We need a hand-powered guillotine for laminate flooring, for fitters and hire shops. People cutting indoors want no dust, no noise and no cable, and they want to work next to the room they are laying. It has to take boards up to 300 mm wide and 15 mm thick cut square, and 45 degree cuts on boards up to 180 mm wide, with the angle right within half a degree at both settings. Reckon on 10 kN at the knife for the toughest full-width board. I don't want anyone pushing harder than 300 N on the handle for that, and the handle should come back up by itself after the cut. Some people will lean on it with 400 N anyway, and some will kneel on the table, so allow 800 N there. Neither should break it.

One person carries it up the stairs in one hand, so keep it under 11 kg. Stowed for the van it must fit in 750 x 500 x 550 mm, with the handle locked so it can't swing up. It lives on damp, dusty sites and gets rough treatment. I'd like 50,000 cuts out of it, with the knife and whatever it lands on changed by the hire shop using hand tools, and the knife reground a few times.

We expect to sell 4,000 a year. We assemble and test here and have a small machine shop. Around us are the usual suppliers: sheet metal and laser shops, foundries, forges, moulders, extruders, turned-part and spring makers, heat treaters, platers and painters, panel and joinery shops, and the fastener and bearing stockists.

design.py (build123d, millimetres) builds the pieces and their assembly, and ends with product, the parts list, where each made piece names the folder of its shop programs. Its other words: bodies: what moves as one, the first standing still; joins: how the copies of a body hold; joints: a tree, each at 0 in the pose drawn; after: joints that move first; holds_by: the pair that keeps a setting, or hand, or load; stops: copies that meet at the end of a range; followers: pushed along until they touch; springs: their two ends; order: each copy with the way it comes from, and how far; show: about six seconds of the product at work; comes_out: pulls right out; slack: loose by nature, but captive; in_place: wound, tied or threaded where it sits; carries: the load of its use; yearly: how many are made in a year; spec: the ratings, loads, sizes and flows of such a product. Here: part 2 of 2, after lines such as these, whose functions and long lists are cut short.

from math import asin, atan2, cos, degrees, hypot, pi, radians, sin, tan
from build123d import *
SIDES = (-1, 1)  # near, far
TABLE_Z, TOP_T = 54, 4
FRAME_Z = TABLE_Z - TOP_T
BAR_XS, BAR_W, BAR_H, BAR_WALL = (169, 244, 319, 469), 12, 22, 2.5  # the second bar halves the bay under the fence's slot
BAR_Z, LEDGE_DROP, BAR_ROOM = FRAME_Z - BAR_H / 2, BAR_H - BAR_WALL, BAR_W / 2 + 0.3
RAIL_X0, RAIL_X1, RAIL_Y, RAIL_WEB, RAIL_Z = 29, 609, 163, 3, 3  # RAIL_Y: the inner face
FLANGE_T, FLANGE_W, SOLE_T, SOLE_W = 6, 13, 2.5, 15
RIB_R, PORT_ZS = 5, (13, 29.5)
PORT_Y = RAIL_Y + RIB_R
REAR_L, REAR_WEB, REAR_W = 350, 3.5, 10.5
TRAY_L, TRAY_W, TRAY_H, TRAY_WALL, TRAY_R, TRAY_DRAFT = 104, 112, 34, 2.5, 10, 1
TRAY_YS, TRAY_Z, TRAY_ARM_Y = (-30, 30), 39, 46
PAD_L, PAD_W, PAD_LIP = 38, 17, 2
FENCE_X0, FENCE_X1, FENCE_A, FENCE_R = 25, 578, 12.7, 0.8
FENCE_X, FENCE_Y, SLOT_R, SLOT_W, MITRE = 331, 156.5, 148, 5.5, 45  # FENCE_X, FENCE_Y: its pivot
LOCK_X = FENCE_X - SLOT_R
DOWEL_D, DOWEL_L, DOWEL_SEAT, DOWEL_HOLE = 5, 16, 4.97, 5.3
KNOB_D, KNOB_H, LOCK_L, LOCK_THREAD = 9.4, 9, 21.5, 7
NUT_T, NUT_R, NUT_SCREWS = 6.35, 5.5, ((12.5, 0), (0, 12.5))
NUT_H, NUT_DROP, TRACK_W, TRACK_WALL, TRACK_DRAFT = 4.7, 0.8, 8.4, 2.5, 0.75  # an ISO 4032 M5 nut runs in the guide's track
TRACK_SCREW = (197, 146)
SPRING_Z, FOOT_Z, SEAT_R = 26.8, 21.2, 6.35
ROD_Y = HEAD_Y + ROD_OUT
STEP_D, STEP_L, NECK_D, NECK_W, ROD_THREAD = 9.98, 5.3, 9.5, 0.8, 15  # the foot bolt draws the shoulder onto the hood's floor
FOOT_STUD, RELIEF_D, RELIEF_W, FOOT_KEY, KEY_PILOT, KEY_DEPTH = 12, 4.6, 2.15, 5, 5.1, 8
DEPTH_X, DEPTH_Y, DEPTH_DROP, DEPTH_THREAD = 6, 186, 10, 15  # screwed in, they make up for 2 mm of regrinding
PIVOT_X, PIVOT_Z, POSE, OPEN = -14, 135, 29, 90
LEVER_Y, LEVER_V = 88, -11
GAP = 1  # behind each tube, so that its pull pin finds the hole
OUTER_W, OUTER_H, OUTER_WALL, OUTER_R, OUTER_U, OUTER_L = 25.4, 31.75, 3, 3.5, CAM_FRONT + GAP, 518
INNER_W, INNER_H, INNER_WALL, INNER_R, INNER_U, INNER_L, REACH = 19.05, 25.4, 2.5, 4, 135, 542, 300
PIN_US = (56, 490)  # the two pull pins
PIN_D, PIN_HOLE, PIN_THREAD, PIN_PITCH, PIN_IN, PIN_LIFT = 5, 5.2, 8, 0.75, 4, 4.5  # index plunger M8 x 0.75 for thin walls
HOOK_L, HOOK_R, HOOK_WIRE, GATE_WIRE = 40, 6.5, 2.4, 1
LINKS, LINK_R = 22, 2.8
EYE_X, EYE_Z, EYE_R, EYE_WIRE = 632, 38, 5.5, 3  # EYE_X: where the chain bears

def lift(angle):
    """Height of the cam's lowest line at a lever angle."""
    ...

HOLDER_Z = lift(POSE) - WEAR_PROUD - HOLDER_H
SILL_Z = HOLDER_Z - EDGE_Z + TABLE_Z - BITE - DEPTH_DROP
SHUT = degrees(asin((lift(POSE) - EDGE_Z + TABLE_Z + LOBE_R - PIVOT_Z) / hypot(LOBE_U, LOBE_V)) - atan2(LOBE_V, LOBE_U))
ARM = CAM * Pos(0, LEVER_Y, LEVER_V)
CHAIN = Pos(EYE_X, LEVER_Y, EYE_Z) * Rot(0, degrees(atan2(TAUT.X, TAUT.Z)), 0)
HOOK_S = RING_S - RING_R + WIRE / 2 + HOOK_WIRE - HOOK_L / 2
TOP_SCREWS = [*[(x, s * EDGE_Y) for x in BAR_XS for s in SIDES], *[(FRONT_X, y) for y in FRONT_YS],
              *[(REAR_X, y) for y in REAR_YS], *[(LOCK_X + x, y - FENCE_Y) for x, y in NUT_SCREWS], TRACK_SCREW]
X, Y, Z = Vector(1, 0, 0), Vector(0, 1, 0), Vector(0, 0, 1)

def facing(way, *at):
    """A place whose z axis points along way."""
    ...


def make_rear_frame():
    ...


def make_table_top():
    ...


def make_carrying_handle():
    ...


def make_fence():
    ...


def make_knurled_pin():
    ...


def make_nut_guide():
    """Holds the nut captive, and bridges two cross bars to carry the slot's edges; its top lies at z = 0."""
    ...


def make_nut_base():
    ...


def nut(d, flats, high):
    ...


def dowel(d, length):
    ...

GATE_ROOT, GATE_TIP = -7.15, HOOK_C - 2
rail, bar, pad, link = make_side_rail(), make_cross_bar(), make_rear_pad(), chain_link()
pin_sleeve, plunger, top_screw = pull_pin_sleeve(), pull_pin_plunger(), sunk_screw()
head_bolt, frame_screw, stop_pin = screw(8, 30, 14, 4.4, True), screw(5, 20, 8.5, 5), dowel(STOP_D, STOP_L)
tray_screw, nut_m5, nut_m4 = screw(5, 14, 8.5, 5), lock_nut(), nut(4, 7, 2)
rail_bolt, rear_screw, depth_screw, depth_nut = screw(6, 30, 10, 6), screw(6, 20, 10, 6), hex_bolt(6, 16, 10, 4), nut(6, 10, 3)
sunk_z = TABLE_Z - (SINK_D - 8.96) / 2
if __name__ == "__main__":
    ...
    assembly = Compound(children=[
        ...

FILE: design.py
        Pos(RAIL_X1, 0, 0) * make_rear_frame(),  # Rear frame-1
        *[facing(Y * s, x, s * (RAIL_Y + RAIL_WEB), BAR_Z) * frame_screw for x in BAR_XS for s in SIDES],  # Frame screw
        *[facing(X, RAIL_X1 + REAR_WEB, s * PORT_Y, z) * rear_screw for s in SIDES for z in PORT_ZS],  # Rear screw

        *[Pos(RAIL_X1 - PAD_L / 2 - 1, s * (RAIL_Y + SOLE_W), RAIL_Z) * Rot(0, 0, 90 - 90 * s) * pad for s in SIDES],  # Rear pad
        Pos(RAIL_X1, 0, FRAME_Z) * make_carrying_handle(),  # Carrying handle-1
        *[facing(X, RAIL_X1 + REAR_WEB, y, TRAY_Z) * tray_screw for y in TRAY_YS],  # Handle screw
        *[facing(-X, RAIL_X1 - TRAY_WALL - 0.25, y, TRAY_Z) * nut_m5 for y in TRAY_YS],  # Nut
        Pos(0, 0, TABLE_Z) * make_table_top(),  # Table top-1
        *[Pos(x, y, sunk_z) * top_screw for x, y in TOP_SCREWS],  # Top screw
        Pos(LOCK_X, -FENCE_Y, FRAME_Z - NUT_T) * make_nut_base(),  # Nut base-1
        Pos(FENCE_X, FENCE_Y, TABLE_Z) * make_fence(),  # Fence-1
        Pos(FENCE_X, FENCE_Y, FRAME_Z) * dowel(DOWEL_D, DOWEL_L),  # Fence dowel-1
        facing(-Z, LOCK_X, FENCE_Y, TABLE_Z + FENCE_A) * make_knurled_pin(),  # Knurled pin-1
        Pos(LOCK_X, FENCE_Y, FRAME_Z - NUT_H) * Rot(0, 0, 90) * nut(5, 8, NUT_H),  # Slot nut-1
        Pos(0, 0, FRAME_Z) * make_nut_guide(),  # Nut guide-1
        facing(-Z, *TRACK_SCREW, FRAME_Z - TRACK_WALL) * nut_m4,  # Guide nut-1
    ])


def made(name, material, finish, **more):
    return {name: {"folder": name.lower().replace(" ", "_"), "material": material, "finish": finish, **more}}


def copies(name, first, last):
    return [f"{name}-{k}" for k in range(first, last + 1)]


def put(names, way, travel):
    return {"put": [names] if isinstance(names, str) else names, "from": list(way), "travel": travel}


def thread(male, d, pitch, start, end):
    return {"male": male, "d": d, "pitch": pitch, "from": start, "to": end}


ALONG, ACROSS = X.rotate(Axis.Y, -POSE), Z.rotate(Axis.Y, -POSE)
PULL_PIN = "index plunger M8x0.75, 5 mm pin, spring loaded"
SNAP_HOOK = "S-shaped snap hook with sprung wire gates, 40 mm"
product = {
    "name": "Laminate floor cutter",
    "yearly": 4000,
    "pieces": {
        **made("Near housing", "aluminium A380", "#a8a69e paint"),
        **made("Far housing", "aluminium A380", "#a8a69e paint"),
        **made("Cutting base", "aluminium 6061-T6", "aluminium"),
        **made("Anvil strip", "PA6", "#e6e2cc plastic"),
        **made("Anvil clamp", "aluminium 6063-T6", "aluminium"),
        **made("Wear strip", "acetal (POM)", "#e6e2cc plastic"),  # slides on the cam with little friction, so that the springs raise the lever
        **made("Guide rod", "hardened shaft steel", "chrome", threads=[thread(False, 6, 1, [0, 0, -STEP_L], [0, 0, ROD_THREAD - STEP_L])]),
        **made("Foot bolt", "free-cutting steel 11SMnPb30", "zinc steel", threads=[thread(True, 6, 1, [0, 0, RELIEF_W], [0, 0, FOOT_STUD])]),
        **made("Return spring", "spring steel", "zinc steel"),
        **made("Blade holder", "aluminium 6061-T6", "aluminium"),
        **made("Blade", "tool steel O1", "steel"),
        **made("Cam", "aluminium 7075-T6", "aluminium"),
        **made("Pivot", "alloy steel 42CrMo4", "blackened steel"),
        **made("Lever base", "steel C45", "zinc steel"),
        **made("Outer tube", "aluminium 6061-T6", "aluminium"),
        **made("Inner tube", "aluminium 6061-T6", "aluminium"),
        **made("Near grip", "ABS", "black plastic"),
        **made("Far grip", "ABS", "black plastic"),
        **made("Side rail", "aluminium 6063-T6", "aluminium"),
        **made("Cross bar", "aluminium 6063-T6", "aluminium"),
        **made("Rear frame", "aluminium 6063-T6", "aluminium"),
        **made("Table top", "phenolic laminate", "#343436 plastic"),
        **made("Carrying handle", "ABS", "black plastic"),
        **made("Rear pad", "rubber EPDM", "black rubber"),
        **made("Fence", "aluminium 6063-T6", "aluminium"),
        **made("Knurled pin", "free-cutting steel 11SMnPb30", "zinc steel", threads=[thread(True, 5, 0.8, [0, 0, LOCK_L - LOCK_THREAD], [0, 0, LOCK_L])]),
        **made("Nut guide", "PA6-GF30", "black plastic"),
        **made("Nut base", "mild steel S235", "zinc steel"),
        "Head bolt": {"bought": "ISO7380 M8x30", "finish": "blackened steel"},
        "Rail bolt": {"bought": "ISO4762 M6x30", "finish": "zinc steel"},
        "Rear screw": {"bought": "ISO4762 M6x20", "finish": "zinc steel"},
        "Frame screw": {"bought": "ISO4762 M5x20", "finish": "blackened steel"},
        "Handle screw": {"bought": "ISO4762 M5x14", "finish": "zinc steel"},
        "Blade screw": {"bought": "ISO4762 M6x12", "finish": "zinc steel"},
        "Depth screw": {"bought": "ISO4017 M6x16", "finish": "zinc steel"},
        "Depth nut": {"bought": "ISO4035 M6"},
        "Oil nipple": {"bought": "flush oil nipple M4", "material": "steel", "finish": "zinc steel", "threads": [thread(True, 4, 0.7, [0, 0, 0], [0, 0, -3.5])]},
        "Lever screw": {"bought": "low-head socket screw DIN 7984 M12x30", "material": "steel", "finish": "blackened steel", "threads": [thread(True, 12, 1.75, [0, 0, 0], [0, 0, -30])]},
        "Set screw": {"bought": "ISO4026 M5x5"},
        "Top screw": {"bought": "ISO10642 M4x10", "finish": "steel"},

        "Clamp screw": {"bought": "ISO10642 M4x10", "finish": "steel"},
        "Grip screw": {"bought": "ISO7380 M4x25", "finish": "zinc steel"},
        "Grip nut": {"bought": "ISO4035 M4"},
        "Guide nut": {"bought": "ISO4035 M4"},
        "Slot nut": {"bought": "ISO4032 M5"},
        "Nut": {"bought": "ISO7040 M5"},
        "Thrust washer": {"bought": "NYLON M12"},
        "Fence dowel": {"bought": "ISO2338 5x16"},
        "Rubber foot": {"bought": "push-on rubber ferrule for 12 mm rod, 16 x 16", "material": "rubber", "finish": "black rubber"},
        "Stop pin": {"bought": "hardened dowel pin ISO 8734 10x30", "material": "hardened steel", "finish": "steel"},
        "Pivot bush": {"bought": "wrapped steel-backed bronze and PTFE bush ISO 3547 12x14x12", "material": "bronze", "finish": "bronze"},
        "Guide bush": {"bought": "sintered bronze bush 1/2 x 5/8 x 1-1/4 inch", "material": "sintered bronze", "finish": "bronze"},
        "Pull pin sleeve": {"bought": PULL_PIN, "material": "steel", "finish": "zinc steel", "threads": [thread(True, PIN_THREAD, PIN_PITCH, [0, 0, 0], [0, 0, 0.2 - OUTER_WALL])]},
        "Pull pin plunger": {"bought": PULL_PIN, "material": "steel", "finish": "zinc steel"},
        "Ring": {"bought": "split ring 25 x 1.6", "material": "steel", "finish": "zinc steel"},
        "Snap hook": {"bought": SNAP_HOOK, "material": "stainless steel 304", "finish": "stainless steel"},
        "Hook gate": {"bought": SNAP_HOOK, "material": "stainless steel 304", "finish": "stainless steel"},
        "Chain link": {"bought": "long-link chain 1.6 mm", "material": "steel", "finish": "zinc steel"},
        "Eye bolt": {"bought": "collar eye bolt M5x12", "material": "steel", "finish": "zinc steel", "threads": [thread(True, 5, 0.8, [0, 0, 0], [0, 0, -12])]},
    },
    "bodies": {
        "frame": ["Cutting base-1"],
        "holder": ["Blade holder-1", "Wear strip-1", "Blade-1", *copies("Blade screw", 1, 5), *copies("Guide bush", 1, 2), *copies("Oil nipple", 1, 2),
                   *copies("Depth screw", 1, 2), *copies("Depth nut", 1, 2)],
        "lever": ["Cam-1", *copies("Pivot", 1, 2), *copies("Thrust washer", 1, 2), *copies("Stop pin", 1, 2), "Lever base-1", "Lever screw-1"],
        "arm": ["Outer tube-1", *copies("Pull pin sleeve", 1, 2)],
        "base plunger": ["Pull pin plunger-1"],
        "plunger": ["Pull pin plunger-2"],
        "extension": ["Inner tube-1", "Near grip-1", "Far grip-1", *copies("Grip screw", 1, 2), *copies("Grip nut", 1, 2), "Ring-1"],
        "chain": ["Snap hook-1", *copies("Chain link", 1, LINKS)],  # every link swings in the next one
        "gate": ["Hook gate-1"],
        "fence": ["Fence-1", "Fence dowel-1"],
        "nut": ["Slot nut-1"],
        "lock": ["Knurled pin-1"],
    },
    "joins": [
        *[[f"{pin}-{k}", "Cam-1", "press"] for pin in ("Pivot", "Stop pin") for k in (1, 2)],
        ["Pivot bush-1", "Near housing-1", "press"], ["Pivot bush-2", "Far housing-1", "press"],
        ["Fence dowel-1", "Fence-1", "press"],
        *[[f"Guide bush-{k}", "Blade holder-1", "press"] for k in (1, 2)],
        *[[f"Rubber foot-{k}", f"Foot bolt-{k}", "press"] for k in (1, 2)],
        *[[f"Rear pad-{k}", f"Side rail-{k}", "glue"] for k in (1, 2)],
        ["Ring-1", "Inner tube-1", "linked"], ["Snap hook-1", f"Chain link-{LINKS}", "linked"],
        *[[f"Chain link-{k}", f"Chain link-{k + 1}", "linked"] for k in range(1, LINKS)],
    ],

    "joints": [
        # unhooked, the chain drops in a heap behind the table
        {"name": "chain", "type": "hinge", "on": "frame", "moves": "chain", "at": [EYE_X, LEVER_Y, EYE_Z], "axis": [0, 1, 0], "range": [0, 118], "slack": True},
        {"name": "gate", "type": "hinge", "on": "chain", "moves": "gate", "at": (CHAIN * Pos(-HOOK_R, 0, HOOK_S + GATE_ROOT)).position, "axis": [0, 1, 0], "range": [0, 25]},
        {"name": "lever", "type": "hinge", "on": "frame", "moves": "lever", "at": [PIVOT_X, 0, PIVOT_Z], "axis": [0, -1, 0],
         "range": [SHUT - POSE, OPEN - POSE], "after": {"chain": 118}, "holds_by": "hand"},
        {"name": "blade", "type": "slide", "on": "frame", "moves": "holder", "at": [0, 0, HOLDER_Z], "axis": [0, 0, 1],
         "range": [SILL_Z + DEPTH_DROP - HOLDER_Z, lift(OPEN) - lift(POSE)]},
        {"name": "arm", "type": "slide", "on": "lever", "moves": "arm", "at": (ARM * Pos(PIN_US[0], 0, 0)).position, "axis": ALONG,
         "range": [-GAP, INNER_U - GAP - OUTER_U], "after": {"chain": 118, "base pin": PIN_LIFT}, "comes_out": True, "holds_by": ["Pull pin plunger-1", "Lever base-1"]},
        {"name": "base pin", "type": "slide", "on": "arm", "moves": "base plunger", "at": (ARM * Pos(PIN_US[0], 0, OUTER_H / 2)).position, "axis": ACROSS, "range": [0, PIN_LIFT]},
        {"name": "pull pin", "type": "slide", "on": "arm", "moves": "plunger", "at": (ARM * Pos(PIN_US[1], 0, OUTER_H / 2)).position, "axis": ACROSS, "range": [0, PIN_LIFT]},
        {"name": "extension", "type": "slide", "on": "arm", "moves": "extension", "at": (ARM * Pos(PIN_US[1], 0, 0)).position, "axis": ALONG,
         "range": [-GAP, OUTER_U + OUTER_L - INNER_U], "after": {"chain": 118, "pull pin": PIN_LIFT}, "comes_out": True, "holds_by": ["Pull pin plunger-2", "Inner tube-1"]},
        # with the knurled pin screwed out, the fence also lifts off
        {"name": "fence", "type": "hinge", "on": "frame", "moves": "fence", "at": [FENCE_X, FENCE_Y, TABLE_Z], "axis": [0, 0, 1],
         "range": [0, MITRE], "after": {"lock": 360}, "holds_by": ["Fence-1", "Table top-1"]},
        # the loosened nut sinks with the pin, and the guide's track keeps it from turning
        {"name": "nut", "type": "slide", "on": "fence", "moves": "nut", "at": [LOCK_X, FENCE_Y, FRAME_Z], "axis": [0, 0, -1], "range": [0, NUT_DROP], "after": {"lock": 360}},
        {"name": "lock", "type": "screw", "on": "nut", "moves": "lock", "at": [LOCK_X, FENCE_Y, TABLE_Z], "axis": [0, 0, 1], "pitch": 0.8,
         "range": [0, 3600], "comes_out": True},
    ],
    "stops": [
        {"joint": "lever", "at": SHUT - POSE, "between": ["Blade-1", "Anvil strip-1"]},
        {"joint": "lever", "at": OPEN - POSE, "between": ["Stop pin-2", "Far housing-1"]},
        {"joint": "blade", "at": SILL_Z + DEPTH_DROP - HOLDER_Z, "between": ["Depth screw-1", "Near housing-1"]},
        {"joint": "arm", "at": -GAP, "between": ["Outer tube-1", "Cam-1"]},
        {"joint": "extension", "at": -GAP, "between": ["Inner tube-1", "Lever base-1"]},
        {"joint": "fence", "at": 0, "between": ["Knurled pin-1", "Table top-1"]},
        {"joint": "fence", "at": MITRE, "between": ["Knurled pin-1", "Table top-1"]},
        {"joint": "nut", "at": NUT_DROP, "between": ["Slot nut-1", "Nut guide-1"]},
    ],
    "followers": [{"joint": "blade", "between": ["Wear strip-1", "Cam-1"], "toward": 1}],
    "springs": [{"copy": f"Return spring-{k}", "from": ["frame", [0, y, SPRING_Z]], "to": ["holder", [0, y, HOLDER_Z]]} for k, y in ((1, -ROD_Y), (2, ROD_Y))],
    "order": [
        {"put": ["Cutting base-1"]},
        put(copies("Side rail", 1, 2), X, 20), put(copies("Rail bolt", 1, 4), -X, 85),  # while the chambers are open at their ends
        {"group": "far end", "steps": [{"put": ["Far housing-1"]}, put("Pivot bush-2", -Y, 20)]},
        put("@far end", Y, 20),
        put(copies("Head bolt", 3, 4), Y, 70),
        *[{"group": f"stop {k}", "steps": [{"put": [f"Depth screw-{k}"]}, put(f"Depth nut-{k}", Z, 20)]} for k in (1, 2)],
        {"group": "knife", "steps": [
            {"put": ["Blade holder-1"]}, put("Wear strip-1", -Y, 420), put(copies("Guide bush", 1, 2), Z, 35), put(copies("Oil nipple", 1, 2), X, 10),
            put("@stop 1", -Z, 20), put("@stop 2", -Z, 20),
            put("Blade-1", -Z, 20), put(copies("Blade screw", 1, 5), -X, 25)]},
        put("@knife", -Y, 60),
        {"group": "cam", "steps": [
            {"put": ["Cam-1"]}, put(["Pivot-1", "Stop pin-1"], -Y, 35), put(["Pivot-2", "Stop pin-2"], Y, 35),
            put("Thrust washer-1", -Y, 20), put("Thrust washer-2", Y, 20), put("Lever base-1", ALONG, 30), put("Lever screw-1", -ALONG, 50)]},
        put("@cam", -Y, 30),
        {"group": "near end", "steps": [{"put": ["Near housing-1"]}, put("Pivot bush-1", Y, 20)]},
        put("@near end", -Y, 60),
        put(copies("Head bolt", 1, 2), -Y, 70),
        put("Return spring-1", -Y, 40), put("Return spring-2", Y, 40),  # squeezed to this length in a clamp
        put(copies("Guide rod", 1, 2), Z, 140), put(copies("Foot bolt", 1, 2), -Z, 20), put(copies("Set screw", 1, 2), -X, 10),
        put(copies("Rubber foot", 1, 2), -Z, 10),
        put("Anvil strip-1", -X, 50), put("Anvil clamp-1", -X, 30), put(copies("Clamp screw", 1, 3), Z, 12),
        put(copies("Cross bar", 1, 4), Z, 30), put(copies("Frame screw", 1, 8)[::2], -Y, 30), put(copies("Frame screw", 1, 8)[1::2], Y, 30),
        put("Rear frame-1", X, 20), put(copies("Rear screw", 1, 4), X, 30),
        put("Carrying handle-1", Z, 40), put(copies("Handle screw", 1, 2), X, 25), put("Eye bolt-1", X, 25), put(copies("Nut", 1, 3), -X, 12),
        put(copies("Rear pad", 1, 2), -Z, 10),
        {"group": "top", "steps": [{"put": ["Table top-1"]}, put("Nut base-1", -Z, 10), put("Slot nut-1", -Z, 10), put("Nut guide-1", -Z, 10),
                                   put(copies("Top screw", 16, 18), Z, 12), put("Guide nut-1", -Z, 20)]},
        {"put": ["@top"], "path": [[0, 0, 22], [60, 0, 0]]},
        put(copies("Top screw", 1, 15), Z, 12),
        {"group": "fence", "steps": [{"put": ["Fence-1"]}, put("Fence dowel-1", -Z, 10)]},
        put("@fence", Z, 10), put("Knurled pin-1", Z, 30),
        put("Outer tube-1", ALONG, 120),
        {"group": "handle", "steps": [
            {"put": ["Inner tube-1"]}, put("Near grip-1", -Y, 20), put("Far grip-1", Y, 20), put(copies("Grip nut", 1, 2), Y, 10), put(copies("Grip screw", 1, 2), -Y, 30)]},
        put("@handle", ALONG, 420),
        *[put([f"Pull pin sleeve-{k}", f"Pull pin plunger-{k}"], ACROSS, 15) for k in (1, 2)],
        # the chain comes as one length: only its first link is opened, and the hook clips on by its gates
        {"put": ["Ring-1"], "in_place": "opened"},
        *[{"put": [link], "in_place": "opened"} for link in copies("Chain link", 1, LINKS)],
        {"put": ["Snap hook-1", "Hook gate-1"], "in_place": "opened"},
    ],
    "carries": [{"on": ["Table top-1"], "newtons": 800}],  # the user kneels on it, which also keeps it from tipping
    "spec": {
        "size": [670, 431, 470], "grams": 9800,
        "work": [{"drive": "lever", "by": "arm", "out": "blade", "travel": 19, "newtons": 10000}],
        "loads": [{"joint": "lever", "newtons": 400}],
    },
    "show": [
        {"move": {"gate": 25}, "seconds": 0.2},
        {"move": {"lever": -0.93, "chain": 0.78}, "seconds": 0.3},
        {"move": {"chain": 3}, "seconds": 0.2},
        {"move": {"chain": 118, "gate": 0, "pull pin": PIN_LIFT}, "seconds": 0.6},
        {"move": {"extension": REACH, "lock": 360, "nut": NUT_DROP}, "seconds": 0.7},
        {"move": {"pull pin": 0}, "seconds": 0.2},
        {"move": {"lever": OPEN - POSE, "fence": MITRE}, "seconds": 1.2},
        {"move": {"lock": 0, "nut": 0}, "seconds": 0.2},
        {"move": {"lever": SHUT - POSE}, "seconds": 1.5},
        {"move": {"lever": OPEN - POSE}, "seconds": 1.2},
    ],
}
